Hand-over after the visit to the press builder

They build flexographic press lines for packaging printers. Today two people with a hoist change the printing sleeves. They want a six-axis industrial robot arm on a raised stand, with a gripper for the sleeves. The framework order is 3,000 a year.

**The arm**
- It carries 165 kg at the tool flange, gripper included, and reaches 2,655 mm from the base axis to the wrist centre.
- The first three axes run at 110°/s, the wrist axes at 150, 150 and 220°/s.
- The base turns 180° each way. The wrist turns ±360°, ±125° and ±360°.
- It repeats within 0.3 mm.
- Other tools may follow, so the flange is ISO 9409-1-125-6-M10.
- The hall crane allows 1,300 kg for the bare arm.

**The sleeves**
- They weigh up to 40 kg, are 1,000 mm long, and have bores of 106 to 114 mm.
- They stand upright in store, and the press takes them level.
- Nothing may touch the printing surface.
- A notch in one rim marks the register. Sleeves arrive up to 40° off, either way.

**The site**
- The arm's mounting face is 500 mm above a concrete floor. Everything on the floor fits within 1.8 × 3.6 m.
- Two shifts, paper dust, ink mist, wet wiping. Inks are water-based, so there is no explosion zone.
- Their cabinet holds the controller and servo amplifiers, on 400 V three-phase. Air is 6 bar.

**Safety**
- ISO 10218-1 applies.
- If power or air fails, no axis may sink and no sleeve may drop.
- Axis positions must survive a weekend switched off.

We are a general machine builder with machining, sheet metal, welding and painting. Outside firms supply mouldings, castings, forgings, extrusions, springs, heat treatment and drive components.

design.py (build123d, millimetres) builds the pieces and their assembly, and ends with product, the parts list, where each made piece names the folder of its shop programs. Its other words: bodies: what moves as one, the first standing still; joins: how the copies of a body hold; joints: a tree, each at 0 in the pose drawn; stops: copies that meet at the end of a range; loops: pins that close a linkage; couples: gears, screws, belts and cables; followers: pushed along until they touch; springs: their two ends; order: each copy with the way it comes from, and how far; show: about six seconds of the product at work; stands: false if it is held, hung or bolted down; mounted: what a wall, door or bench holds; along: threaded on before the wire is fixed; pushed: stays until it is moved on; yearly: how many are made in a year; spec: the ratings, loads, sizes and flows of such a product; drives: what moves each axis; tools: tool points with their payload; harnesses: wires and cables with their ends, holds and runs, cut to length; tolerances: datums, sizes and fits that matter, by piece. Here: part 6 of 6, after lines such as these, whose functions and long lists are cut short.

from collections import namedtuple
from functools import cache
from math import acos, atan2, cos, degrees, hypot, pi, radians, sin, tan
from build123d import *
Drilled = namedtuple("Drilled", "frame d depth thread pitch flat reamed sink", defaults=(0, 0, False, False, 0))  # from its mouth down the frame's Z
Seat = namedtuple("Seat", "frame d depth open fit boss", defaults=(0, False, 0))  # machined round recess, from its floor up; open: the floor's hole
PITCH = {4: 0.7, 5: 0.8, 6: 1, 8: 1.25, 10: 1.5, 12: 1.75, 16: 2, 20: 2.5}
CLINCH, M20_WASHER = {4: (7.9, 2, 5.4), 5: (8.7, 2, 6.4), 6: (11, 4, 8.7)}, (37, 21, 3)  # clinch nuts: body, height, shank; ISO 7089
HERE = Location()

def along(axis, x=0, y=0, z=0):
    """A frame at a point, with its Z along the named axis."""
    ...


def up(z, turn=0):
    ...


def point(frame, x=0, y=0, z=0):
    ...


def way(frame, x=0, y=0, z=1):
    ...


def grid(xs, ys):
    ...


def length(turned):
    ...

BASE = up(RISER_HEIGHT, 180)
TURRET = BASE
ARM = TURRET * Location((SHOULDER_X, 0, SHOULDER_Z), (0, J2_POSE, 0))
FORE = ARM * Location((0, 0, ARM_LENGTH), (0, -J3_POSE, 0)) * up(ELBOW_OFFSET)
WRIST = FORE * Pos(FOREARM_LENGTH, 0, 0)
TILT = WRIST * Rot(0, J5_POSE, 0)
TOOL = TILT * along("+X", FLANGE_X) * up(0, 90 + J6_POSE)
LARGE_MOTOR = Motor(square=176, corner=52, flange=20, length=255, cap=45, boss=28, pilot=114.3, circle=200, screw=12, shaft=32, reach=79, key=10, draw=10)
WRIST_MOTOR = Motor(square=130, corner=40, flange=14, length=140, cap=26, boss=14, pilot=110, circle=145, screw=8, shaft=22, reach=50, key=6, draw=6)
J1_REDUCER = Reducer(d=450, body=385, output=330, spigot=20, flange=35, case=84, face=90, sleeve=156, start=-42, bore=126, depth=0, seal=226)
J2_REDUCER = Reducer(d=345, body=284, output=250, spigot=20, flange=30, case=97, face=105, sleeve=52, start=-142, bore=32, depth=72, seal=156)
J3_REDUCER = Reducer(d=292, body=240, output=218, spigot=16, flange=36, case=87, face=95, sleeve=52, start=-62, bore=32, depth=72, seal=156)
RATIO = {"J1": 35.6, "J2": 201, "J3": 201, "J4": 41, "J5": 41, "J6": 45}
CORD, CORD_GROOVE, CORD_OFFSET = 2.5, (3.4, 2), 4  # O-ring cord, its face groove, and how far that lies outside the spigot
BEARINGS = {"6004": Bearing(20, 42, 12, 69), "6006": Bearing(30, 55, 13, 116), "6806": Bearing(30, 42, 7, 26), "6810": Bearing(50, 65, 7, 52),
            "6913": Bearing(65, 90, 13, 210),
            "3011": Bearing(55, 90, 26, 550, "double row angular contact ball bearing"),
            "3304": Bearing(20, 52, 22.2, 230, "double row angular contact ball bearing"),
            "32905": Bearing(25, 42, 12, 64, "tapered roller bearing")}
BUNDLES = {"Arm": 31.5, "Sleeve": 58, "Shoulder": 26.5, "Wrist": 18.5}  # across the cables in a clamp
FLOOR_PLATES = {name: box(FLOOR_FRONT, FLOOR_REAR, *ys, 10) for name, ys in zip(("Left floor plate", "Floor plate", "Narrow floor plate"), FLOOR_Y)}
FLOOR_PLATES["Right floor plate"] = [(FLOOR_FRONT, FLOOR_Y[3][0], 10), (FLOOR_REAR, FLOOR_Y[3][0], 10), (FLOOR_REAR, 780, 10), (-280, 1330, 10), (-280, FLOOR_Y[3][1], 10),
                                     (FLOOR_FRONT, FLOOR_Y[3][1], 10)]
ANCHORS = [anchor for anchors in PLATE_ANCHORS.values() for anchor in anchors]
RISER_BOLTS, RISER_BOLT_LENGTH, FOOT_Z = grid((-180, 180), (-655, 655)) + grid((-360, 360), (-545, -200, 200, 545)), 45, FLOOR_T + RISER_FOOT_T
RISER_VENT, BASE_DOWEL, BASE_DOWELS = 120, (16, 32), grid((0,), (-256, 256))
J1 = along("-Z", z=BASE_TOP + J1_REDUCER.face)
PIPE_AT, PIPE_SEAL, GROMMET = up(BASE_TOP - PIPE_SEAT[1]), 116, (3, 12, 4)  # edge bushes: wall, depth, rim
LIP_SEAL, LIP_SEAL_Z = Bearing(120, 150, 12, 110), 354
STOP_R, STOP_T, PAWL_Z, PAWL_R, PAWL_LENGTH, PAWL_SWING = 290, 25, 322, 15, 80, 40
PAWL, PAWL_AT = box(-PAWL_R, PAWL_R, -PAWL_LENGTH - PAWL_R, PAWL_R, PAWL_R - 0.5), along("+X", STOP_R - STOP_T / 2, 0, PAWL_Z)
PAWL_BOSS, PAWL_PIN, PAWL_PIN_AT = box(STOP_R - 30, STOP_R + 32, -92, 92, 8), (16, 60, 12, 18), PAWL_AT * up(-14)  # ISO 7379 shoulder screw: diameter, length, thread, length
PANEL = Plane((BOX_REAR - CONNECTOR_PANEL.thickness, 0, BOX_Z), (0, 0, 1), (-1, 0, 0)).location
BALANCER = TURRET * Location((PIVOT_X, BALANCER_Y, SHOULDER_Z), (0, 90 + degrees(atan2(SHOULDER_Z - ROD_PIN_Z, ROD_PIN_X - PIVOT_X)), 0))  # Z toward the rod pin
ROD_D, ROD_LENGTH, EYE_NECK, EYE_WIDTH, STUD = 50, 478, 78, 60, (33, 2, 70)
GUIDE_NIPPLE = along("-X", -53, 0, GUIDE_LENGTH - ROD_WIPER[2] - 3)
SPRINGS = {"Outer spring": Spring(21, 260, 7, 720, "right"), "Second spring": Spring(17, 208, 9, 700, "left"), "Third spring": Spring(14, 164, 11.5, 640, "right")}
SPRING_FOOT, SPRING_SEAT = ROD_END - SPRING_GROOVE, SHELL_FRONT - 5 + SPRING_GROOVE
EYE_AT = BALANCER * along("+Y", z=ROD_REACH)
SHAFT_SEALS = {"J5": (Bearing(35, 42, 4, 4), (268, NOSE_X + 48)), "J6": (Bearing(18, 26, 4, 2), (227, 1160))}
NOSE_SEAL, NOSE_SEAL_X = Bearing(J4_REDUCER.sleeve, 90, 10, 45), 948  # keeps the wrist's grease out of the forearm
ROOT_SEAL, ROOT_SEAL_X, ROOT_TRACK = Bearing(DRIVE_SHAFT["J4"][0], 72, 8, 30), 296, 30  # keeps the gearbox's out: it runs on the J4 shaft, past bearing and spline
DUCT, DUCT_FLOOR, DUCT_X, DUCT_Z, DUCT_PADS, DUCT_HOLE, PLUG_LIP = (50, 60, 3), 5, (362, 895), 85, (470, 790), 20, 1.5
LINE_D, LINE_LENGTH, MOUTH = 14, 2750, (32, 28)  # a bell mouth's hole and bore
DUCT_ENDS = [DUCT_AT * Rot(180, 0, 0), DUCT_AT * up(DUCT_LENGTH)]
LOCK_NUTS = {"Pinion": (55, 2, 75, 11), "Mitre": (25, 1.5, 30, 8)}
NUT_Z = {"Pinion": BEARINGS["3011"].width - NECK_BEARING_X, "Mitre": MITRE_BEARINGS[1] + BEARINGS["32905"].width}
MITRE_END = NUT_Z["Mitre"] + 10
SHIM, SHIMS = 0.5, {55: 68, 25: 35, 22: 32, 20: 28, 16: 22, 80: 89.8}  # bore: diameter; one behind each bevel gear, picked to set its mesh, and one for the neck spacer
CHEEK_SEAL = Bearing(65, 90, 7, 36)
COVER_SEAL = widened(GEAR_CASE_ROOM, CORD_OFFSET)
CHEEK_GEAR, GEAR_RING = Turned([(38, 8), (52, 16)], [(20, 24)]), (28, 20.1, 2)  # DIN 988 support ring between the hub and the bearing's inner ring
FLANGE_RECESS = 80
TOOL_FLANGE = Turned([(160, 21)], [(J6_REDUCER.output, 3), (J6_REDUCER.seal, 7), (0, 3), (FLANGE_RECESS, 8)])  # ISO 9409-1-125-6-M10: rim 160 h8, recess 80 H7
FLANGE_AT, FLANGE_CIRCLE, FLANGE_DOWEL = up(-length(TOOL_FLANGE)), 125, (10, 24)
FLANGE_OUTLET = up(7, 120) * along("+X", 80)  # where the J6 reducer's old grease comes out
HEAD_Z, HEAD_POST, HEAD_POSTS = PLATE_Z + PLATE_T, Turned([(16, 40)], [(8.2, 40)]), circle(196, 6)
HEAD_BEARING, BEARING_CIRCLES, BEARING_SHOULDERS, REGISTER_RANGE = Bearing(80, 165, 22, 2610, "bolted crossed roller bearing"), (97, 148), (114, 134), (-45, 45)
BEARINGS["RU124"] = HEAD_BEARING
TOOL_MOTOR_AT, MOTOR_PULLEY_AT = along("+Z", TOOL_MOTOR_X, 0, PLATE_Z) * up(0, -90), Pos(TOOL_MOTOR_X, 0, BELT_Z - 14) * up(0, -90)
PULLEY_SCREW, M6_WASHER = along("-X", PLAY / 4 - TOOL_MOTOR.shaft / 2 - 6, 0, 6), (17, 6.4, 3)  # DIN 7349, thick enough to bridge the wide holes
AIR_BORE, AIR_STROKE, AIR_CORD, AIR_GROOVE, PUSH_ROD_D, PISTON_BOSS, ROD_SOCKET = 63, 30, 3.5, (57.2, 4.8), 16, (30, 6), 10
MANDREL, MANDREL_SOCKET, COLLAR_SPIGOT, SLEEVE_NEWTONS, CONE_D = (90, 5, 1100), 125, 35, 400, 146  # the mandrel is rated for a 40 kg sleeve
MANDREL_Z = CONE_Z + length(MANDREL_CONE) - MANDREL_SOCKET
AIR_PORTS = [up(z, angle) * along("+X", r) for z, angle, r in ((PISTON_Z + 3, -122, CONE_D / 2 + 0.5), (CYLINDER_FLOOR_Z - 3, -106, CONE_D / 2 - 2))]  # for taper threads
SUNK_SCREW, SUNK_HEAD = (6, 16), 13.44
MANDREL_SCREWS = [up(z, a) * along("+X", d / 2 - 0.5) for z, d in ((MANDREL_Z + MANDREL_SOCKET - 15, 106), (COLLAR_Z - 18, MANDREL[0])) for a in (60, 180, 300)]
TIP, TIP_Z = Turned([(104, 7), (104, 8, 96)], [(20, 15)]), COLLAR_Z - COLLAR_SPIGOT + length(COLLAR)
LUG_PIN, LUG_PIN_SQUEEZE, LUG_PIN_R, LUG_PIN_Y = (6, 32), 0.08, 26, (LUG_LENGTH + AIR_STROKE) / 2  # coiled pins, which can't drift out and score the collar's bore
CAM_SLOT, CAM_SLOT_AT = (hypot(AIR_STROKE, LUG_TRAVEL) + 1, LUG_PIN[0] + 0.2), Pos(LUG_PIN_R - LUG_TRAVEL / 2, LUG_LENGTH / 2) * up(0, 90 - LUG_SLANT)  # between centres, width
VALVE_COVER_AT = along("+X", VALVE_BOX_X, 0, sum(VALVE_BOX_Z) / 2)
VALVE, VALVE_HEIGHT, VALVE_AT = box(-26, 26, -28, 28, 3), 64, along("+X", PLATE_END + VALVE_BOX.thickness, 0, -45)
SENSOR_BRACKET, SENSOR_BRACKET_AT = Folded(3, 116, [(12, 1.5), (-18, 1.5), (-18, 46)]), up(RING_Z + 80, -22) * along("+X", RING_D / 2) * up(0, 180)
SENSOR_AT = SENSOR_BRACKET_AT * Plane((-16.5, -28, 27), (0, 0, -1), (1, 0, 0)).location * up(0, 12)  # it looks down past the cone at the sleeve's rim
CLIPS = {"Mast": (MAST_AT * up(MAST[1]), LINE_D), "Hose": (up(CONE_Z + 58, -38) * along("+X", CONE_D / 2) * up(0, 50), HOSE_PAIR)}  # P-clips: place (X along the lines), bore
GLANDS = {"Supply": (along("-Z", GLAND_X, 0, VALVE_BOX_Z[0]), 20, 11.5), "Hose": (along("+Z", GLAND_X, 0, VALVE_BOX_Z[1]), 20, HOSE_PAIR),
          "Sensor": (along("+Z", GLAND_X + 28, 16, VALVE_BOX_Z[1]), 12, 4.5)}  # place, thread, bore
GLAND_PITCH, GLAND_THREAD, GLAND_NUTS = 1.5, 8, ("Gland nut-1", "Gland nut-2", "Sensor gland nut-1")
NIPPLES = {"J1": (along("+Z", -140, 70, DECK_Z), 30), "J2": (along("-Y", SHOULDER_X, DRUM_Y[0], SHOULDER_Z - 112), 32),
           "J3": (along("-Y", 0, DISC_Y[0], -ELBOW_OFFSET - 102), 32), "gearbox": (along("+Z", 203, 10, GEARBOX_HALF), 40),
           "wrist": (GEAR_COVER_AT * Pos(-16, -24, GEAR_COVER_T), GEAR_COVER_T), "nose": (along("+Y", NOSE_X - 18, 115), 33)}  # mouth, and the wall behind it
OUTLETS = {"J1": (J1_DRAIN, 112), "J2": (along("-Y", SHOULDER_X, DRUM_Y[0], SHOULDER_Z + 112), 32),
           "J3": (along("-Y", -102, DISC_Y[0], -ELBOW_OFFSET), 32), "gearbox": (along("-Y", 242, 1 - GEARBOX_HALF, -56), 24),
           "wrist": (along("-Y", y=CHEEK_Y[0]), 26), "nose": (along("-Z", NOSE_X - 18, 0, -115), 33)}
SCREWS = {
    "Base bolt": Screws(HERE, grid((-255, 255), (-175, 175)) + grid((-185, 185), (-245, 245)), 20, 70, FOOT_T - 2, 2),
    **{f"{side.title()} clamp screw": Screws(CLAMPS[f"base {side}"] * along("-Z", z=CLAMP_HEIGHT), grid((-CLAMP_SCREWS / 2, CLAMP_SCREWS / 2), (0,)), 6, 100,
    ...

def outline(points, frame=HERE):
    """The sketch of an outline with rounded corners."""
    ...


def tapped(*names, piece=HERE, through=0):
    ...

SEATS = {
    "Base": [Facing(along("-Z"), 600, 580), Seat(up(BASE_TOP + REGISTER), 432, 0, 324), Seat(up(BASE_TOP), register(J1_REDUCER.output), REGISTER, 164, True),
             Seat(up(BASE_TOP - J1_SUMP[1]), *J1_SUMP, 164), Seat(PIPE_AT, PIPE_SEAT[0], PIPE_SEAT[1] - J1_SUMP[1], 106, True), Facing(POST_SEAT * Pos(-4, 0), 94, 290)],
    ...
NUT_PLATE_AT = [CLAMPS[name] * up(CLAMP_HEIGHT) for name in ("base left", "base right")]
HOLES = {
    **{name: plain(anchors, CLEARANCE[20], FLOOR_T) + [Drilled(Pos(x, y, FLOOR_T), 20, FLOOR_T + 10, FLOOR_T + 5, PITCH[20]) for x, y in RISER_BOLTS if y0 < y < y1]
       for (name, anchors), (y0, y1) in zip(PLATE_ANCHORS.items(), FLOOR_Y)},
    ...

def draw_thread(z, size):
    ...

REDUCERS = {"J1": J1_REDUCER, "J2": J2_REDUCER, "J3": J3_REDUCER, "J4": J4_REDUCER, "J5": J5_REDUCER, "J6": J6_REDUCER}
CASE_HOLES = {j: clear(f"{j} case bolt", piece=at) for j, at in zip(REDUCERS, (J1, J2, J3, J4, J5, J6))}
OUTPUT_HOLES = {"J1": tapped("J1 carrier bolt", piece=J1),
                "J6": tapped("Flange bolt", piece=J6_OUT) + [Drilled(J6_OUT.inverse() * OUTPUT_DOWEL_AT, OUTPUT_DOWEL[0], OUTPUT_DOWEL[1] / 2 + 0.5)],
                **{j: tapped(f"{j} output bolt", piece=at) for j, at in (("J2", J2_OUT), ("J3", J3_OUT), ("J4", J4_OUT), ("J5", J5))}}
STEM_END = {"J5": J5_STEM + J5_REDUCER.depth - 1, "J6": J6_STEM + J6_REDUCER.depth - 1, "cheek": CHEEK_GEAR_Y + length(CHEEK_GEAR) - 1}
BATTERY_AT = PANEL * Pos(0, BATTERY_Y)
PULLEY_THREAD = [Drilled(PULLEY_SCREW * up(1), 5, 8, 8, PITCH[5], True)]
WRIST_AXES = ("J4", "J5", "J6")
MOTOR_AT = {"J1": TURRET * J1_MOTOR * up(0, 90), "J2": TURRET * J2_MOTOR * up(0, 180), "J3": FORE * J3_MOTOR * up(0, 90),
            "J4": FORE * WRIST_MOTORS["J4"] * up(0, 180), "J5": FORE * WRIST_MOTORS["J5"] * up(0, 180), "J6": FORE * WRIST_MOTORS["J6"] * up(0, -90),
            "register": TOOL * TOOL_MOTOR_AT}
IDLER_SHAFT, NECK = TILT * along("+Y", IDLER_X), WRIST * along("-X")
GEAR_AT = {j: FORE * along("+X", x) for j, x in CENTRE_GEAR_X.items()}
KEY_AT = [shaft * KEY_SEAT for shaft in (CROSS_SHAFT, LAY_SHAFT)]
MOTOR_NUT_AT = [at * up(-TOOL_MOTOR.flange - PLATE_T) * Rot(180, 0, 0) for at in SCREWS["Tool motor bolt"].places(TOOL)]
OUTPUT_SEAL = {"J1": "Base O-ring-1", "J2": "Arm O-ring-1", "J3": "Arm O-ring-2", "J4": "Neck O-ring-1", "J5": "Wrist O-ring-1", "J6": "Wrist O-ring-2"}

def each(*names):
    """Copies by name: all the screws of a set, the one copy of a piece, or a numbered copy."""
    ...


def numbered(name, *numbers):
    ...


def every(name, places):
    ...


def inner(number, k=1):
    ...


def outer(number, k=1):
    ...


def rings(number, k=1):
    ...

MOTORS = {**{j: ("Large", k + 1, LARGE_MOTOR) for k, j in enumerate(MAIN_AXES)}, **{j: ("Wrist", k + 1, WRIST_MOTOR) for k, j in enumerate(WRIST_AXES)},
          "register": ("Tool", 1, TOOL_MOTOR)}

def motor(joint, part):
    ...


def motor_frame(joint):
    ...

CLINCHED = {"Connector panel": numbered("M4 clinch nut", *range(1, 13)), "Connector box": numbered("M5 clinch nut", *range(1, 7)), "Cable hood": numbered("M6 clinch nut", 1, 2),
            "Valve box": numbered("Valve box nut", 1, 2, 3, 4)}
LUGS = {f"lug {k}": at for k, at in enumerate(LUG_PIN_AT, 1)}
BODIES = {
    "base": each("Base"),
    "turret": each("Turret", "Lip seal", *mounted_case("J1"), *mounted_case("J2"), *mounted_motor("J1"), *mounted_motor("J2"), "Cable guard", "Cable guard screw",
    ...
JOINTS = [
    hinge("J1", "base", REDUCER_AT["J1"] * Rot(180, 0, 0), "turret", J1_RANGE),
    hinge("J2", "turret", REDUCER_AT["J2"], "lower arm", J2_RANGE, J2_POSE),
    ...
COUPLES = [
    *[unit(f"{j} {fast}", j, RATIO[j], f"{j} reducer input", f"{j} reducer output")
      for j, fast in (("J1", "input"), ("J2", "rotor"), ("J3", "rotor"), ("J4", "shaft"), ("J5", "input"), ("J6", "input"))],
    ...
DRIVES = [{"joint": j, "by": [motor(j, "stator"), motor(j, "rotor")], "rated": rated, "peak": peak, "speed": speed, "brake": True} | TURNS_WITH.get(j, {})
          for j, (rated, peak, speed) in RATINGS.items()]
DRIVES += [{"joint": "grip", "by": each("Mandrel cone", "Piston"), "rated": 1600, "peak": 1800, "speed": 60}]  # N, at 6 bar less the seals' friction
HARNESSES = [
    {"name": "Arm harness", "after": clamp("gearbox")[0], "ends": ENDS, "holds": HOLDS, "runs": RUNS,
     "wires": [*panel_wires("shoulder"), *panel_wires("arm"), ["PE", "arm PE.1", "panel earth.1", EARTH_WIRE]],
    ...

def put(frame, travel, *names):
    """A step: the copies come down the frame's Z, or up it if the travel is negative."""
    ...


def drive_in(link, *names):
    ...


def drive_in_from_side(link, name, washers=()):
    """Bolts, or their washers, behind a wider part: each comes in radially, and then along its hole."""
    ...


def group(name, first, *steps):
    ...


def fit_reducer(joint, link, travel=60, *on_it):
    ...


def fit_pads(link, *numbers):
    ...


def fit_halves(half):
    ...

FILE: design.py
def fit_motor(joint, link, washer=None):
    at = MOTOR_AT[joint]
    pinion = [put(at, 90, f"{joint} pinion"), put(at, 10, washer), *drive_in(link, f"{joint} draw bolt")] if washer else []
    return [group(f"{joint} motor", [*motor_frame(joint), motor(joint, "rotor")], put(at, 90, motor(joint, "O-ring")), *pinion),
            put(at, -120, f"@{joint} motor"), *drive_in(link, f"{joint} motor bolt"), *([] if washer else [put(at, 220, f"{joint} draw bolt")])]


def fit_shaft(joint, k, bearing, *rear_bearing, seals=()):
    """A thin sleeve over the inner shaft's spline leads the lips of the seals."""
    at = GEAR_AT[joint]
    return [group(f"{joint} shaft", [f"{joint} drive shaft"], *[put(at, travel, seal) for travel, seal in zip((-40, 40), seals)], put(at, -60, f"{joint} centre gear"),
                  put(at * along("+X"), 20, f"Set screw-{k}"), put(at, 1100, *rings(bearing)), *[put(at, -20, *rings(b)) for b in rear_bearing]),
            put(at, 1100, f"@{joint} shaft")]


def fit_ports(link, bath):
    k = list(NIPPLES).index(bath) + 1
    return [put(link * NIPPLES[bath][0], 12, f"Grease nipple-{k}"), put(link * OUTLETS[bath][0], 12, f"Grease plug-{k}")]


AHEAD, ACROSS = FORE * along("+X"), TURRET * along("+Y")
WASHERS = numbered("M20 washer", *range(1, len(ANCHORS + SCREWS["Base bolt"].points) + 1))
GUSSETS, FLANKS = numbered("Side gusset", 1, 2, 3, 4), numbered("Riser flank", 1, 2)
SINK_MANDREL_SCREWS = [put(TOOL * at, 20, f"Mandrel screw-{k + 1}") for k, at in enumerate(MANDREL_SCREWS)]
ORDER = [
    {"put": each(*FLOOR_PLATES)}, put(BASE, 20, *WASHERS[:len(ANCHORS)]), put(BASE, 50, *every("Anchor bolt", ANCHORS)),
    group("riser", ["Riser foot"], put(BASE, 50, *numbered("Riser side", 1, 2)), put(BASE, 500, *numbered("Riser end", 1, 2)), put(BASE, 500, *GUSSETS),
          put(BASE, 500, *FLANKS), put(BASE, 50, "Riser top")),
    put(BASE, 50, "@riser"), put(BASE, 20, *every("Riser washer", RISER_BOLTS)), put(BASE, 50, *every("Riser bolt", RISER_BOLTS)),
    group("turret", ["Turret"], put(TURRET, -100, "Lip seal"), *fit_reducer("J1", TURRET, 120, put(BASE, 80, "J1 centre gear"), *drive_in(BASE, "J1 gear screw")),
          put(TURRET, -70, *numbered("Pawl washer", 1, 2)), put(TURRET, -70, "Stop pawl"), put(TURRET * PAWL_AT, 80, "Pawl pin")),
    group("pipe", ["Cable pipe"], put(BASE, -10, "Pipe O-ring"), put(BASE, 20, "Pipe grommet")),
    group("base", ["Base"], put(BASE, 30, "@pipe"), *drive_in(BASE, "Pipe screw"), put(BASE, 30, *numbered("Base dowel", 3, 4)), put(BASE, 30, "Stop post"),
          *drive_in(BASE, "Stop post bolt"), put(TURRET, 220, "@turret"), *drive_in(BASE, "J1 carrier bolt")),
    put(BASE, 30, *numbered("Base dowel", 1, 2)), put(BASE, 50, "@base"), *drive_in_from_side(BASE, "Base bolt", WASHERS[len(ANCHORS):]), *drive_in_from_side(BASE, "Base bolt"),
    group("box", ["Connector box"], put(BASE * PANEL, -10, *CLINCHED["Connector box"]), put(BASE, 10, "Box seal-1"), put(BASE, -10, "Box seal-2")),
    put(BASE * PANEL, 20, "@box"), put(BASE * PANEL, 10, *numbered("Toothed washer", 1, 2)), *drive_in(BASE, "Box screw", "Earth screw"),
    *fit_ports(TURRET, "J1"), put(TURRET, 12, "Grease plug-13"), *fit_motor("J1", TURRET, "J1 end washer"),
    *fit_ports(TURRET, "J2"), *fit_pads(TURRET, 1, 2), *fit_reducer("J2", TURRET), *fit_motor("J2", TURRET),
    put(ACROSS, 150, "Lower arm"), *drive_in(ARM, "J2 output bolt"), put(ACROSS, 12, *numbered("Grease plug", *range(7, 13))),
    group("elbow", ["Elbow casing"], *fit_ports(FORE, "J3"), *fit_ports(FORE, "gearbox"), *fit_pads(FORE, 3, 4), *fit_reducer("J3", FORE), *fit_motor("J3", FORE)),
    put(ACROSS, -70, "@elbow"), *drive_in(ARM, "J3 output bolt"),
    put(AHEAD, 130, "Wave spring"), *fit_shaft("J6", 3, "6806", "6006"), *fit_shaft("J5", 2, "6810", seals=numbered("J6 shaft seal", 1, 2)),
    *fit_shaft("J4", 1, "6913", seals=["J5 shaft seal-1"]),
    group("forearm", ["Forearm"], put(AHEAD, 60, "Nose seal"), put(AHEAD, -30, "Root seal"), put(AHEAD, -15, "Arm O-ring-3"), *fit_ports(FORE, "nose")),
    put(AHEAD, 1000, "@forearm"), *drive_in_from_side(FORE, "Forearm bolt"), *fit_reducer("J4", FORE, 320, put(AHEAD, 20, "J5 shaft seal-2")),
    *[step for k, j in enumerate(WRIST_AXES) for step in fit_motor(j, FORE, f"End washer-{k + 1}")],
    group("shaft mitre", ["J6 shaft mitre"], put(NECK, 70, "Shaft mitre shim"), put(NECK, 70, *rings("32905"))),
    group("bevel pinions", ["J5 bevel pinion"], put(NECK, 70, "J5 pinion shim"), put(NECK, 70, *rings("3011")), put(NECK, 50, "Pinion lock nut"),
          put(NECK, -70, "@shaft mitre"), put(NECK, 70, *rings("32905", 2)), put(NECK, 60, "Mitre lock nut"), put(NECK, 30, "J5 coupling")),
    group("wrist", ["Wrist body"], put(NECK, 230, "@bevel pinions"), put(NECK, 150, "Neck shim"), put(NECK, 150, "Neck spacer"), put(ACROSS, 30, *rings("6913", 2)),
          put(ACROSS, 15, "Cheek seal"), put(WRIST, 10, "Wrist plate")),
    put(AHEAD, 220, "@wrist"), *drive_in_from_side(WRIST, "J4 output bolt"),
    group("J5 reducer", [f"J5 reducer {part}" for part in ("case", "output", "input")], put(ACROSS, 30, "J5 reducer O-ring"), put(ACROSS, 20, "J5 wheel shim"), put(ACROSS, 40, "J5 bevel wheel"),
          *drive_in(WRIST, "J5 bevel bolt"), put(ACROSS, -10, OUTPUT_SEAL["J5"])),
    put(ACROSS, -60, "@J5 reducer"), *drive_in(WRIST, "J5 case bolt"),
    group("tilting housing", ["Tilting housing"], put(ACROSS, 50, "Idler pin"), put(ACROSS, -20, *numbered("Cheek dowel", 1, 2))),
    put(ACROSS, 180, "@tilting housing"), put(ACROSS, -40, "Wrist cheek"), *drive_in(TILT, "J5 output bolt", "Cheek bolt"),
    group("cross shaft", ["Cross shaft mitre"], put(ACROSS, 60, "Cheek mitre shim-1"), put(ACROSS, 60, *rings("3304")), put(ACROSS, 40, "Gear support ring-1"),
          put(KEY_AT[0], 10, "Key-1")), put(ACROSS, 105, "@cross shaft"),
    group("lay shaft", ["Lay shaft mitre"], put(ACROSS, 60, "Cheek mitre shim-2"), put(ACROSS, 60, *rings("3304", 2)), put(ACROSS, 40, "Gear support ring-2"),
          put(KEY_AT[1], 10, "Key-2")), put(ACROSS, 105, "@lay shaft"),
    put(ACROSS, 40, "Bearing retainer"), *drive_in(TILT, "Retainer screw"),
    group("idler", ["Idler gear"], put(ACROSS, 20, *rings("6004")), put(ACROSS, 10, "Idler circlip")),
    put(ACROSS, 30, "@idler"), put(ACROSS, 40, *numbered("Cheek gear", 1, 2)),
    put(ACROSS, 15, *numbered("End washer", 4, 5, 6)), *drive_in(TILT, "Cheek gear screw", "Idler screw"),
    put(ACROSS, 20, "Cover O-ring"), put(ACROSS, 20, "Gear cover"), *drive_in(TILT, "Gear cover screw"), *fit_ports(TILT, "wrist"), put(ACROSS, 12, "Grease plug-14"),
    group("J6 reducer", [f"J6 reducer {part}" for part in ("case", "output", "input")], put(TOOL, -30, "J6 reducer O-ring"), put(TOOL, -20, "Input mitre shim"), put(TOOL, -30, "J6 input mitre"),
          *drive_in(TILT, "J6 bevel bolt"), put(TOOL, 10, OUTPUT_SEAL["J6"])),
    put(TOOL, 40, "@J6 reducer"), put(TOOL, 65, "J6 case bolt"),
    group("flange", ["Tool flange"], put(TOOL, -20, "Output dowel"), put(TOOL, 20, "Flange dowel-1"), put(TOOL * FLANGE_OUTLET, 12, "Flange plug")),
    put(TOOL, 20, "@flange"), *drive_in(TOOL, "Flange bolt"),
    group("gripper plate", ["Gripper plate"], put(TOOL, -20, "Cable mast"), *drive_in(TOOL, "Mast bolt")),
    group("adapter", ["Gripper adapter"], put(TOOL, 20, "Flange dowel-2")), put(TOOL, 20, "@adapter"), put(TOOL, 30, "@gripper plate"), *drive_in(TOOL, "Gripper bolt"),
    group("head", ["Head ring"], put(TOOL, -40, *rings("RU124")), *drive_in(TOOL, "Head bearing screw"), put(TOOL, -30, "Head pulley"), put(TOOL, -30, "Toothed belt"),
          put(TOOL, -50, *every("Head post", HEAD_POSTS))),
    put(TOOL, 40, "@head"), *drive_in(TOOL, "Head bolt"), put(TOOL, 50, "Head barrel"), put(TOOL, 150, "Barrel bolt"),
    group("tool motor", [*motor_frame("register"), motor("register", "rotor")], put(TOOL, 40, "Motor pulley"), put(TOOL * MOTOR_PULLEY_AT * PULLEY_SCREW, 15, "Pulley set screw")),
    put(TOOL, -70, "@tool motor"), *drive_in(TOOL, "Tool motor bolt"),
    *[{"put": [f"Tool motor {part}-{k}"], "path": [[lift * v for v in way(TOOL)], [80 * v for v in way(TOOL, 0, point(TOOL.inverse() * at)[1], 0)]]}
      for part, lift in (("washer", 10.5), ("nut", 9)) for k, at in enumerate(MOTOR_NUT_AT, 1)],
    group("cylinder floor", ["Cylinder floor"], put(TOOL, -15, "Rod seal")),
    group("piston", ["Piston"], put(TOOL, -30, "Cylinder O-ring-2"), put(TOOL, 20, "Push rod"), *drive_in(TOOL, "Piston screw")),
    group("cylinder cap", ["Cylinder cap"], put(TOOL, 20, "Cylinder O-ring-1")),
    *[group(lug, [f"Grip lug-{k}"], put(at * along("+X"), 10, f"Lug pad-{k}")) for k, (lug, at) in enumerate(LUGS.items(), 1)],
    group("spider", ["Spider"], *[step for k, (lug, at) in enumerate(LUGS.items(), 1) for step in (put(at * along("+X"), 40, f"@{lug}"), put(at, 45, f"Lug pin-{k}"))]),
    group("mandrel", ["Mandrel cone"], put(TOOL, -130, "@cylinder floor"),
          put(TOOL, 140, "Mandrel"), *SINK_MANDREL_SCREWS[:3], put(TOOL, 990, "Centring ring"), put(TOOL, 45, "Mandrel collar"), *SINK_MANDREL_SCREWS[3:], put(TOOL, -1300, "@piston"),
          put(TOOL, 60, "@spider"), put(TOOL, 80, "Spider screw"), put(TOOL, 20, "Mandrel tip"), *drive_in(TOOL, "Tip screw"), put(TOOL, -45, "@cylinder cap")),
    put(TOOL, 20, "@mandrel"), *drive_in_from_side(TOOL, "Cone bolt"), *[put(TOOL * at, 15, fitting) for at, fitting in zip(AIR_PORTS, ("Check valve", "Air tee"))],
    group("sensor", ["Sensor bracket"], put(TOOL * SENSOR_AT, 40, "Register sensor"), *drive_in(TOOL, "Sensor screw")),
    put(TOOL * SENSOR_BRACKET_AT, 20, "@sensor"), *drive_in(TOOL, "Sensor bracket screw"),
    group("valve box", ["Valve box"], put(TOOL * VALVE_COVER_AT, -10, *CLINCHED["Valve box"]),
          *[step for nut, (name, (at, *_)) in zip(GLAND_NUTS, GLANDS.items()) for step in (put(TOOL * at, 15, f"{name} gland"), put(TOOL * at, -15, nut))],
          put(TOOL * VALVE_AT, 100, "Grip valve"), *drive_in(TOOL, "Valve screw")),
    put(TOOL * VALVE_AT, 20, "@valve box"), *drive_in(TOOL, "Valve box screw"),
    group("hood", ["Cable hood"], put(FORE, 10, *CLINCHED["Cable hood"])), put(ACROSS, 20, "@hood"), *drive_in(FORE, "Hood screw"), *fit_halves(0), *fit_halves(1),
    *[put(BASE * at, 20, f"Clamp nut plate-{k + 1}") for k, at in enumerate(NUT_PLATE_AT)], *drive_in(BASE, "Left clamp screw", "Right clamp screw"),
    {"put": numbered("Deck clamp screw", 1, 2), "path": [[0, 0, 76], [500 * v for v in way(TURRET, -1, 0, 0)]]}, put(TURRET, 76, *numbered("Deck clamp screw", 3, 4, 5, 6)),
    *drive_in(ARM, "Arm clamp screw"), *drive_in(FORE, "Hood clamp screw", "Casing clamp screw", "Gearbox clamp screw"),
    group("balancer rod", ["Balancer rod"], put(BALANCER, -30, "Spring plate"), *drive_in(BALANCER, "Spring plate bolt"), put(BALANCER, 50, "Rod stud")),
    group("rod eye", ["Rod eye"], put(ACROSS, 70, "Rod eye bush")),
    group("rod guide", ["Rod guide"], put(BALANCER, -40, "Guide bush-1"), put(BALANCER, 50, "Guide bush-2"), put(BALANCER, 20, "Rod wiper"),
          put(BALANCER * GUIDE_NIPPLE, 12, "Guide nipple")),
    group("balancer", ["Balancer shell"], put(ACROSS, 30, "Trunnion bush-1"), put(ACROSS, -30, "Trunnion bush-2"), put(BALANCER, 520, "@balancer rod"),
          put(BALANCER, 620, *SPRINGS), put(BALANCER, 200, "Balancer front plate"), *drive_in(BALANCER, "Front plate bolt"),  # under a press
          put(BALANCER, 200, "@rod guide"), *drive_in(BALANCER, "Guide screw"), put(BALANCER, 50, "@rod eye")),  # the jacking screws hold the rod out
    {"put": ["@balancer"], "path": [[150 * v for v in way(TURRET, -2, 0, 1)], [400 * v for v in way(TURRET, -1, 0, 2)]]},
    put(ACROSS, 70, "Trunnion pin-1"), put(ACROSS, -70, "Trunnion pin-2"), *drive_in(TURRET, "Left trunnion screw", "Right trunnion screw"),
    put(ACROSS, 135, "Rod pin"), *drive_in(ARM, "Rod pin screw"),  # the jacking screws bring the eye in line, and come out afterwards
    put(BALANCER, -30, "Rear cap"), *drive_in(BALANCER, "Rear cap screw"),
    group("socket plate", ["Socket plate"], put(ACROSS, -30, "Panel socket-3"), *drive_in(FORE, "Tool socket screw")),
    put(ACROSS, -20, "@socket plate"), *drive_in(FORE, "Socket plate screw"),
    *[group(f"duct end {k}", [f"Duct end plate-{k}"], put(FORE * at, 20, f"Duct grommet-{k}")) for k, at in enumerate(DUCT_ENDS, 1)],
    group("duct", ["Cable duct"], put(AHEAD, -20, "@duct end 1"), put(AHEAD, 20, "@duct end 2"), *drive_in(FORE, "Duct rear screw", "Duct front screw")),
    put(FORE, 20, "@duct"), put(FORE, 70, "Duct screw"),
    put(FORE, 10, *numbered("Duct plug", 1, 2)), *[put(TOOL * at, 10, f"{name} clip") for name, (at, _) in CLIPS.items()], *drive_in(TOOL, "Mast clip screw", "Hose clip screw"),
    put(TOOL * VALVE_COVER_AT, 100, "Valve cover"), *drive_in(TOOL, "Valve cover screw"),
    put(ACROSS, 20, "Arm cover", "Cable guard", "Plug guard"), *drive_in(ARM, "Arm cover screw"), *drive_in(TURRET, "Cable guard screw"), *drive_in(FORE, "Plug guard screw"),
    group("panel", ["Connector panel"], put(BASE * PANEL, -10, *CLINCHED["Connector panel"]),
          put(BASE * PANEL, 30, *numbered("Panel socket", 1, 2), "Battery case", "Air union-1", "Earth stud"), put(BASE * PANEL, -20, "Union nut-1", "Toothed washer-3"),
          put(BASE * PANEL, -20, "Earth nut"), *drive_in(BASE, "Socket screw", "Battery case screw")),
    put(BASE * PANEL, 180, "@panel"), *drive_in(BASE, "Panel screw"),
    put(BASE * PANEL, 70, *numbered("Backup cell", 1, 2, 3, 4)), put(BASE * PANEL, 20, "Battery lid"), *drive_in(BASE, "Battery lid screw"),
]

YELLOW, DARK, SLATE, BLACK = "#f0c000 paint", "#2c2c30 paint", "#3d4352 paint", "#1d1c20 paint"
MADE = {
    ("mild steel S235", SLATE): ["Riser foot", "Riser side", "Riser end", "Riser flank", "Side gusset", "Riser top"],
    ("cast iron", DARK): ["Base"],
    ("steel DC01", DARK): ["Connector box", "Connector panel"],
    ("ductile iron", YELLOW): ["Turret", "Lower arm", "Balancer shell", "Balancer front plate", "Rod eye", "Elbow casing", "Forearm", "Wrist body", "Tilting housing",
                               "Wrist cheek"],
    ("steel C45", "steel"): ["Cable pipe"],
    ("steel DC01", YELLOW): ["Arm cover", "Cable guard", "Plug guard"],
    ("mild steel S235", YELLOW): ["Cable hood", "Socket plate", "Rear cap", "Gear cover"],
    ("mild steel S235", "blackened steel"): ["Neck spacer", "Bearing retainer", "End washer", "J1 end washer", "Clamp nut plate"],
    ("structural steel S355", "blackened steel"): ["Stop post", "Stop pawl"],
    # The shop has no gear grinder: the teeth are hobbed to size in tempered steel and induction hardened, which hardly moves them
    ("alloy steel 42CrMo4", "steel"): [*[f"{j} {gear}" for j in ("J1", *WRIST_AXES) for gear in ("centre gear", "pinion")], "Cheek gear", "Idler gear",
                                       *[f"{j} drive shaft" for j in WRIST_AXES], "J5 coupling", "Idler pin"],
    ("alloy steel 42CrMo4", "blackened steel"): ["Trunnion pin", "Rod pin"],
    ("steel C45", "blackened steel"): ["Tool flange", "Spring plate", "Rod guide", "Spider"],
    ("hardened shaft steel", "chrome"): ["Balancer rod", "Push rod"],
    ("steel C45", "zinc steel"): ["Grip lug"],
    ("brass C360", "brass"): ["Piston", "Cylinder floor"],
    ("aluminium 5052-H32", "#eeeef0 paint"): ["Valve box", "Valve cover"],
    ("spring steel", "blackened steel"): [*SPRINGS],
    ("aluminium 6061-T6", "#1d1c20 anodised aluminium"): ["Gripper adapter", "Head pulley", "Head barrel"],
    ("aluminium 6061-T6", "aluminium"): ["Gripper plate", "Head post", "Head ring", "Cylinder cap", "Mandrel tip", "Cable mast"],
    ("aluminium 5052-H32", "aluminium"): ["Wrist plate"],
    ("aluminium 6061-T6", "#7d7468 anodised aluminium"): ["Mandrel cone", "Mandrel", "Mandrel collar", "Centring ring"],
    ("aluminium 6063-T6", "#a59fa6 paint"): ["Cable duct"],
    ("aluminium 6061-T6", "#a59fa6 paint"): ["Duct end plate"],
    ("steel DC01", BLACK): ["Sensor bracket"],
    ("mild steel S235", "#a9a6b0 paint"): [*FLOOR_PLATES],
}
MOTOR_NAMES = {"Large": ("AC servo motor 5.5 kW 30 N m 4000 rpm 400 V with 35 N m brake and absolute encoder", (14500, 7000, 2900, 600)),
               "Wrist": ("AC servo motor 2.7 kW 12 N m 4000 rpm 400 V with 12 N m brake and absolute encoder", (9500, 3300, 1800, 400)),
               "Tool": ("AC servo motor 0.8 kW 4 N m 2000 rpm 400 V with 4 N m brake and absolute encoder", (2200, 900, 500, 200))}
REDUCER_GRAMS = {"J1": (35000, 50000, 6000), "J2": (19000, 34000, 3000), "J3": (11500, 23700, 1800), "J4": (4300, 6700, 1000), "J5": (3100, 4500, 400),
                 "J6": (2300, 2500, 200)}
J5_BEVEL_SET, WRIST_MITRE_SET, J6_MITRE_SET = ("spiral bevel gearbox set, module 3, 24 and 32 teeth", "spiral mitre gearbox set, module 2, 22 teeth, hub and stem",
                                              "spiral mitre gearbox set, module 2, 22 teeth, two stems")


def threads(holes):
    return [{"male": False, "d": h.d, "pitch": h.pitch, "from": point(h.frame), "to": point(h.frame, z=-h.thread)} for h in holes if h.thread]


def bought(name, finish, grams, material="steel", holes=(), male=None):
    listed = threads(holes) + ([{"male": True, "d": male[0], "pitch": male[1], "from": [0, 0, sum(male[3:])], "to": [0, 0, male[2]]}] if male else [])
    return {"bought": name, "finish": finish, "material": material, "grams": grams} | ({"threads": listed} if listed else {})


def ring_grams(d, bore, width):
    return round(0.0078 * pi / 4 * (d * d - bore * bore) * width, 1)


def o_ring(spigot):
    return bought(f"O-ring {spigot + 2 * CORD_OFFSET - CORD:.0f} x {CORD}, NBR 70", "black rubber", round(spigot / 50), "rubber NBR")


PIECES = {
    **{name: {"folder": name.lower().replace(" ", "_"), "material": material, "finish": finish, "threads": threads(HOLES.get(name, ()))}
       for (material, finish), names in MADE.items() for name in names},
    **{name: {"bought": f"ISO4762 M{screws.size}x{screws.length}", "finish": "blackened steel"} for name, screws in SCREWS.items()},
    "Base bolt": {"bought": "ISO4017 M20x70"},
    "Riser bolt": {"bought": f"ISO4017 M20x{RISER_BOLT_LENGTH}"},
    **{name: {"bought": "ISO7089 M20"} for name in ("M20 washer", "Riser washer")},
    **{f"M{size} clinch nut": {"bought": f"CLINCH M{size}"} for size in CLINCH},
    "Anchor bolt": bought("chemical anchor bolt M20, drawn down to the floor", "zinc steel", 125) | {"hosted": True},  # it goes into the concrete, not a machine
    **{name: {"bought": "ISO10642 M{}x{}".format(*SUNK_SCREW), "finish": "blackened steel"} for name in ("Mandrel screw", "Duct screw")},
    "Head bolt": {"bought": "ISO4762 M8x80", "finish": "zinc steel"},
    "Set screw": {"bought": "ISO4026 M5x6"},
    "Flange plug": {"bought": "ISO4026 M6x6"},
    "Cheek dowel": bought("hardened parallel pin, 10 m6 x 32", "steel", 20),
    "Output dowel": bought("diamond locating pin 6 x 14, shank m6", "steel", 2.7),
    "Wave spring": bought("wave spring washer for a 55 mm bearing, 3.6 high when free, 200 N at 2", "blackened steel", 3, "spring steel") | {"flexible": True},
    **{f"{name} lock nut": bought(kind.format(d, pitch, size), "steel", ring_grams(size, d, width), holes=[Drilled(up(width), d, width, width, pitch)])
       for kind, (name, (d, pitch, size, width)) in zip(("slotted shaft nut M{} x {}", "thin hexagon nut M{} x {}, {} across flats"), LOCK_NUTS.items())},
    "Idler circlip": bought("bore circlip DIN 472 42 x 1.75, groove 44.5 x 1.85", "blackened steel", 5.4, "spring steel") | {"flexible": True},
    "Gear support ring": bought("support ring 20 x 28 x 2", "steel", ring_grams(*GEAR_RING)),
    **{f"{name} shim": bought(f"shim ring {bore} x {SHIMS[bore]} x {SHIM}", "steel", ring_grams(SHIMS[bore], bore, SHIM))
       for name, bore in zip(("J5 pinion", "Shaft mitre", "J5 wheel", "Cheek mitre", "Input mitre", "Neck"), SHIMS)},
    "Flange dowel": bought("diamond locating pin 10 x 24, shank m6", "steel", 12.5),
    "Key": bought("round-ended feather key 6 x 6 x 20", "steel", 5),

    "Rod stud": bought("stud DIN 976 M33 x 2 x 70, grade 10.9", "blackened steel", 420, male=STUD),
    "Trunnion bush": bought("flanged wrapped composite bush 40 x 44 x 26, flange 53 x 2", "bronze", 60, "bronze"),
    "Guide bush": bought("wrapped composite bush 50 x 55 x 30, acetal lined, with grease pockets", "bronze", 85, "bronze"),
    "Rod eye bush": bought("wrapped composite bush 40 x 44 x 60", "bronze", 115, "bronze"),
    "Lip seal": bought("rotary shaft seal 120 x 150 x 12, type A, NBR", "black rubber", LIP_SEAL.grams, "rubber NBR"),
    "Nose seal": bought("rotary shaft seal 68 x 90 x 10, type A, NBR", "black rubber", NOSE_SEAL.grams, "rubber NBR"),
    "Root seal": bought("rotary shaft seal 50 x 72 x 8, type A, NBR", "black rubber", ROOT_SEAL.grams, "rubber NBR"),
    "Cheek seal": bought("rotary shaft seal 65 x 90 x 7, type AS with dust lip, NBR", "black rubber", CHEEK_SEAL.grams, "rubber NBR"),
    **{f"{j} shaft seal": bought(f"rotary shaft seal {seal.bore} x {seal.d} x {seal.width}, type G, NBR", "black rubber", seal.grams, "rubber NBR") for j, (seal, _) in SHAFT_SEALS.items()},
    "Rod wiper": bought("metal-cased rod wiper seal 50 x 56 x 5/7, NBR", "black rubber", 9, "rubber NBR"),
    "Pipe grommet": bought("edge bush for a 108 mm bore", "black plastic", 30, "PVC"),
    "Duct grommet": bought(f"bell-mouth cable bush for a {MOUTH[0]} mm hole", "black plastic", 10, "PA6"),
    "Duct plug": bought(f"snap-in rubber blanking plug for a {DUCT_HOLE} mm hole", "#a59fa6 plastic", 2, "rubber EPDM"),
    **{f"{name} clip": bought(f"rubber-lined P-clip for {bore} mm", "black rubber", bore) for name, (_, bore) in CLIPS.items()},
    "Grease nipple": bought("cone-head lubricating nipple M10x1", "zinc steel", 8, male=(10, 1, -5.5)),
    "Guide nipple": bought("cone-head lubricating nipple M6", "zinc steel", 4, male=(6, PITCH[6], -5.5)),
    "Grease plug": bought("sealing bolt M12 x 15 with coated thread", YELLOW, 18, male=(12, PITCH[12], -15)),
    "Stop pad": bought("stop buffer 60 x 36 x 25, polyurethane 92 Shore A on a 6 mm steel plate", "black rubber", 135),
    "Pawl pin": bought("shoulder screw 16 x 60, M12, ISO 7379, 12.9", "blackened steel", 140, male=(PAWL_PIN[2], PITCH[PAWL_PIN[2]], -PAWL_PIN[3])),
    "Pawl washer": bought("support ring 16 x 22 x 1.2", "steel", 1.7),
    "Base dowel": {"bought": "ISO2338 {}x{}".format(*BASE_DOWEL)},
    "Earth stud": {"bought": "STUD M6x12"},
    "Earth nut": {"bought": "ISO4032 M6"},
    "Toothed washer": bought("serrated contact washer for M6", "zinc steel", 0.4),
    "Box seal": bought("self-adhesive closed-cell EPDM foam strip 3 x 3", "black rubber", 2, "foam"),
    **{f"{bundle} cable clamp": bought(f"half of a split block clamp for a {d} mm bundle", "#8d8a90 plastic", 48, "PP") for bundle, d in BUNDLES.items()},
    "Panel socket": bought("heavy-duty bulkhead socket, size 16 B, modular, for 40 A power, 5 A signal and 6 mm air contacts", "grey paint", 260, "aluminium"),
    "Battery case": bought("panel battery case 4 x D, 6 V, with lid, leads and 1 A fuse", "black plastic", 210, "ABS", tapped("Battery lid screw", piece=BATTERY_AT)),
    "Battery lid": bought("lid of the panel battery case, with contacts", "black plastic", 40, "ABS"),
    "Backup cell": bought("alkaline cell LR20 (D) 1.5 V", "zinc steel", 140),
    "Air union": bought("push-in bulkhead union M12x1 for 6 mm hose", "nickel", 25, "brass", male=(12, 1, -16)),
    "Union nut": bought("lock nut M12x1 of the bulkhead union", "nickel", 6, "brass", [Drilled(HERE, 12, 5, 5, 1)]),
    "J5 bevel pinion": bought(J5_BEVEL_SET, "steel", 1050, male=(*LOCK_NUTS["Pinion"][:2], NUT_Z["Pinion"] + 13, NUT_Z["Pinion"] - 1)),
    "J5 bevel wheel": bought(J5_BEVEL_SET, "steel", 900, holes=draw_thread(STEM_END["J5"], 6)),
    "J6 shaft mitre": bought(WRIST_MITRE_SET, "steel", 300, male=(*LOCK_NUTS["Mitre"][:2], MITRE_END, NUT_Z["Mitre"] - 1)),
    "Cross shaft mitre": bought(WRIST_MITRE_SET, "steel", 320, holes=draw_thread(STEM_END["cheek"], 6)),
    "Lay shaft mitre": bought(J6_MITRE_SET, "steel", 320, holes=draw_thread(STEM_END["cheek"], 6)),
    "J6 input mitre": bought(J6_MITRE_SET, "steel", 140, holes=draw_thread(STEM_END["J6"], 6)),
    "Toothed belt": bought("toothed belt HTD 755-5M-15", "black rubber", 45, "rubber CR"),
    "Motor pulley": bought("toothed pulley HTD 24-5M-15 with one flange, bore 14 with keyway", "blackened steel", 150, holes=PULLEY_THREAD),
    "Pulley set screw": {"bought": "ISO4026 M5x6"},
    "Tool motor washer": bought("heavy washer 6.4 x 17 x 3", "zinc steel", 4.6),
    "Tool motor nut": {"bought": "ISO4032 M6"},
    "Cylinder O-ring": bought(f"O-ring 56 x {AIR_CORD}, NBR 70", "black rubber", 2, "rubber NBR"),
    "Rod seal": bought("pneumatic rod seal 16 x 24 x 6, NBR", "black rubber", 2, "rubber NBR"),
    "Lug pin": bought(f"coiled spring pin, heavy duty, hardened, {LUG_PIN[0]} x {LUG_PIN[1]}", "steel", 5.5),
    "Lug pad": bought("rubber strip 15 x 3, NBR 80 Shore A, 48 long", "black rubber", 3, "rubber NBR"),
    "Air tee": bought("push-in swivel tee M10x1 taper for 4 mm hose", "nickel", 28, "brass", male=(10, 1, -7)),
    "Check valve": bought("pilot-operated check valve M10x1 taper, push-in for 4 mm hose and 4 mm pilot hose", "nickel", 70, "brass", male=(10, 1, -7)),
    "Grip valve": bought("valve terminal 24 V 3 W, IO-Link, with one 5/3 valve, vented in its middle position, and one sensor input", "aluminium", 320, "aluminium", tapped("Valve screw", piece=VALVE_AT)),
    "Register sensor": bought("laser distance sensor 24 V 1 W, range 50 to 400 mm, with lead", "#5a2a30 plastic", 60, "ABS"),
    "Valve box nut": {"bought": "CLINCH M5"},
    **{f"{name} gland": bought(f"cable gland M{thread}x{GLAND_PITCH} with an insert for {bore} mm", "grey plastic", thread // 3, "PA6", male=(thread, GLAND_PITCH, -GLAND_THREAD))
       for name, (_, thread, bore) in GLANDS.items()},
    **{nut[:-2]: bought(f"lock nut M{thread}x{GLAND_PITCH} of a cable gland", "grey plastic", thread / 20, "PA6", [Drilled(HERE, thread, 4, 4, GLAND_PITCH)])
       for nut, (_, thread, _) in zip(GLAND_NUTS, GLANDS.values())},
    "Large motor O-ring": o_ring(LARGE_MOTOR.pilot),
    "Wrist motor O-ring": o_ring(WRIST_MOTOR.pilot),
    "Pipe O-ring": o_ring(PIPE_SEAL),
    "Cover O-ring": o_ring(outline(COVER_SEAL).outer_wire().length / pi - 2 * CORD_OFFSET),
    **{copy[:-2]: o_ring(REDUCERS[j].seal) for j, copy in OUTPUT_SEAL.items()},
}
for size, _, sizes in MOTORS.values():
    for part, finish, grams in zip(("stator", "rotor", "brake", "encoder"), (BLACK, "steel", "steel", "#c8202c plastic"), MOTOR_NAMES[size][1]):
        PIECES[f"{size} motor {part}"] = bought(MOTOR_NAMES[size][0], finish, grams, holes=draw_thread(sizes.reach, sizes.draw) if part == "rotor" else ())
for j, sizes in REDUCERS.items():
    PIECES[f"{j} reducer O-ring"] = o_ring(sizes.body)
    for part, grams, holes in zip(("case", "output", "input"), REDUCER_GRAMS[j], (CASE_HOLES[j], OUTPUT_HOLES[j], tapped("J1 gear screw", piece=J1) * (j == "J1"))):
        PIECES[f"{j} reducer {part}"] = bought(f"cycloidal reducer {sizes.d} mm, ratio {RATIO[j]}, with main bearings", "#2e2b30 paint" if part == "case" else "steel",
                                               grams, holes=holes)
for number, sizes in BEARINGS.items():
    for ring in ("inner", "outer"):
        PIECES[f"Bearing {number} {ring} ring"] = bought(f"{sizes.kind} {number}, {sizes.bore} x {sizes.d} x {sizes.width}", "steel", sizes.grams / 2)

PRESSED = [("Cylinder O-ring-1", "Cylinder cap"), ("Cylinder O-ring-2", "Piston"),  # stretched onto the floors of their grooves
           ("Lip seal", "Turret"), ("Trunnion bush-1", "Balancer shell"), ("Trunnion bush-2", "Balancer shell"), ("Rod eye bush", "Rod eye"),
           ("Idler pin", "Tilting housing"), ("Cheek dowel-1", "Tilting housing"), ("Cheek dowel-2", "Tilting housing"), ("Flange dowel-1", "Tool flange"),
           ("Flange dowel-2", "Gripper adapter"),
           ("Output dowel", "Tool flange"), (inner("6006"), "J6 centre gear"), (inner("6806"), "J6 centre gear"), (inner("6810"), "J5 centre gear"),
           (inner("6913"), "J4 centre gear"), (inner("32905"), "J6 shaft mitre"), (inner("32905", 2), "J6 shaft mitre"), (inner("3011"), "J5 bevel pinion"),
           (outer("6913", 2), "Wrist body"), (inner("3304"), "Cross shaft mitre"), (inner("3304", 2), "Lay shaft mitre"), (outer("6004"), "Idler gear")]
PRESSED += [("J5 shaft seal-1", "J4 drive shaft"), ("J5 shaft seal-2", "J4 reducer input"), *grid(numbered("J6 shaft seal", 1, 2), ["J5 drive shaft"]),
            *grid([*numbered("Guide bush", 1, 2), "Rod wiper"], ["Rod guide"]), *grid(numbered("Base dowel", 3, 4), ["Base"])]
PRESSED += [("Rod seal", "Cylinder floor"), *grid(every("Lug pin", LUGS), ["Spider"])]
PRESSED += [("Nose seal", "Forearm"), ("Root seal", "Forearm"), ("Cheek seal", "Wrist body")]
PRESSED += [("Earth stud", "Connector panel"), ("Base dowel-1", "Riser top"), ("Base dowel-2", "Riser top"),
            *[(nut, sheet) for sheet, nuts in CLINCHED.items() for nut in nuts]]
BONDED = [("Mandrel", "Mandrel cone"), ("Centring ring", "Mandrel"), ("Pipe grommet", "Cable pipe"), *zip(every("Duct grommet", DUCT_ENDS), every("Duct end plate", DUCT_ENDS)),
          *zip(every("Lug pad", LUGS), every("Grip lug", LUGS))]  # epoxy
BONDED += [(outer("6806"), "J5 centre gear"), (outer("6810"), "J4 centre gear"), ("J5 coupling", "J5 bevel pinion"), ("Cylinder floor", "Mandrel cone")]  # retaining compound
BONDED += [("Push rod", "Piston")]  # retaining compound in the socket seals the screw's hole through the piston
BONDED += [(seal, "Connector box") for seal in numbered("Box seal", 1, 2)] + [("Wrist plate", "Wrist body")]  # self-adhesive
RISER_WALLS = numbered("Riser side", 1, 2) + numbered("Riser end", 1, 2)
WELDED = grid(RISER_WALLS, ["Riser foot", "Riser top"]) + grid(GUSSETS + FLANKS, ["Riser foot"]) + grid(RISER_WALLS[:2], RISER_WALLS[2:])  # MAG fillets
WELDED += [*zip(FLANKS, RISER_WALLS), *[(gusset, plates[k // 2]) for k, gusset in enumerate(GUSSETS) for plates in (RISER_WALLS, FLANKS)]]
IN_LINE = 0.03  # a motor's pilot bore to its reducer's bore, cut in one clamping
ARM_GRAMS, GRIPPER_GRAMS, RISER_GRAMS, PLATFORM_GRAMS = 1170000, 40500, 490000, 700000


def wall_point(seat):
    return point(seat.frame, seat.d / 2, 0, seat.depth - 2)


def bore_tolerances(name, placed=None, datum=0):
    """A casting's fitted bores are H8. H7 are the datum bore and, by diameter, those that are placed from it; a pilot bored through from its side is in line with it."""
    placed, bores = placed or {}, [seat for seat in SEATS[name] if isinstance(seat, Seat) and seat.fit and not seat.boss]
    features = [{"at": wall_point(seat), "size": "H7" if seat.d in (datum, *placed) else "H8"}
                | ({"position": IN_LINE if seat.open == seat.d else placed[seat.d]} if seat.d in placed else {})
                for seat in bores if seat.d in (datum, *placed) or name != "Elbow casing"]
    return {"features": features} | ({"datums": [wall_point(seat) for seat in bores if seat.d == datum]} if datum else {})


product = {
    "name": "Six-axis industrial robot arm, 165 kg, on a riser, with a sleeve mandrel",
    "yearly": 3000,
    "pieces": PIECES,
    "bodies": BODIES,
    "joins": [[*each(*pair), "press"] for pair in PRESSED] + [[*each(*pair), "weld"] for pair in WELDED] + [[*each(*pair), "glue"] for pair in BONDED]
    + [[plug, "Cable duct-1", "snap"] for plug in numbered("Duct plug", 1, 2)],
    "joints": JOINTS,
    "loops": [{"between": ["balancer rod", "lower arm"], "at": point(EYE_AT), "axis": way(EYE_AT)}]
    + [{"between": [lug, "piston"], "type": "slot", "at": point(at), "axis": way(at), "along": way(at * CAM_SLOT_AT, 1, 0, 0)} for lug, at in LUGS.items()],
    "couples": COUPLES,
    "followers": [{"joint": "stop pawl", "between": each("Stop pawl", "Stop post"), "pushed": True}],
    "stops": [{"joint": "stop pawl", "at": side * PAWL_SWING, "between": each("Stop pawl", "Turret")} for side in (-1, 1)]
    + [{"joint": "grip", "at": at, "between": each("Piston", stop)} for at, stop in ((0, "Cylinder cap"), (AIR_STROKE, "Cylinder floor"))],
    "springs": [{"copy": copy, "from": ["balancer rod", point(BALANCER, z=SPRING_FOOT)], "to": ["balancer", point(BALANCER, z=SPRING_SEAT)]}
                for copy in each(*SPRINGS)],
    "drives": DRIVES,
    "tools": [{"on": "Tool flange-1", "at": point(TOOL), "payload_kg": 165}],
    "harnesses": HARNESSES,
    "order": ORDER,
    "show": [{"move": {"J2": 30, "J3": 0, "J5": -30}, "seconds": 1},
             {"move": {"grip": AIR_STROKE}, "seconds": 0.6},
             {"move": {"J2": 10, "J3": 18, "J5": 8}, "seconds": 0.8},
             {"move": {"J1": -90, "J2": 25, "J3": 1, "J4": 90, "J5": -140, "J6": 180}, "seconds": 1.8},
             {"move": {"register": REGISTER_RANGE[1]}, "seconds": 0.5},
             {"move": {"grip": 0}, "seconds": 0.6},
             {"move": {"J1": 0, "J2": 0, "J3": 0, "J4": 0, "J5": 0, "J6": 0, "register": 0}, "seconds": 1.8}],
    "tolerances": {"Base": bore_tolerances("Base"), "Lower arm": bore_tolerances("Lower arm"),
                   "Turret": bore_tolerances("Turret", {J1_REDUCER.body: 0.12, LARGE_MOTOR.pilot: 0.12}, J2_REDUCER.body),
                   "Elbow casing": bore_tolerances("Elbow casing", {LARGE_MOTOR.pilot: IN_LINE}, J3_REDUCER.body),
                   "Tool flange": {"features": [{"at": [FLANGE_CIRCLE / 2, 0, length(TOOL_FLANGE) - 5], "size": "H7", "position": 0.02},
                                                {"at": [FLANGE_RECESS / 2, 0, length(TOOL_FLANGE) - 4], "size": "H7"}, {"at": [0, -80, 10], "size": "h8"}]},
                   "Gripper adapter": {"features": [{"at": [FLANGE_CIRCLE / 2, 0, 11], "size": "H7", "position": 0.02}]},
                   "together": [["Tilting housing", "Wrist cheek"]]},
    "stands": False,
    "mounted": each(*FLOOR_PLATES, *every("Anchor bolt", ANCHORS)),
    "spec": {"grams": ARM_GRAMS + GRIPPER_GRAMS + RISER_GRAMS + PLATFORM_GRAMS, "mates": [["Tool flange-1", f"PCD {FLANGE_CIRCLE}"]],
             "loads": [{"on": "Mandrel-1", "newtons": SLEEVE_NEWTONS, "way": way(TOOL, 0, 1, 0), "at": point(TOOL, z=(MANDREL_Z + MANDREL_SOCKET + TIP_Z + length(TIP)) / 2)}]},
}
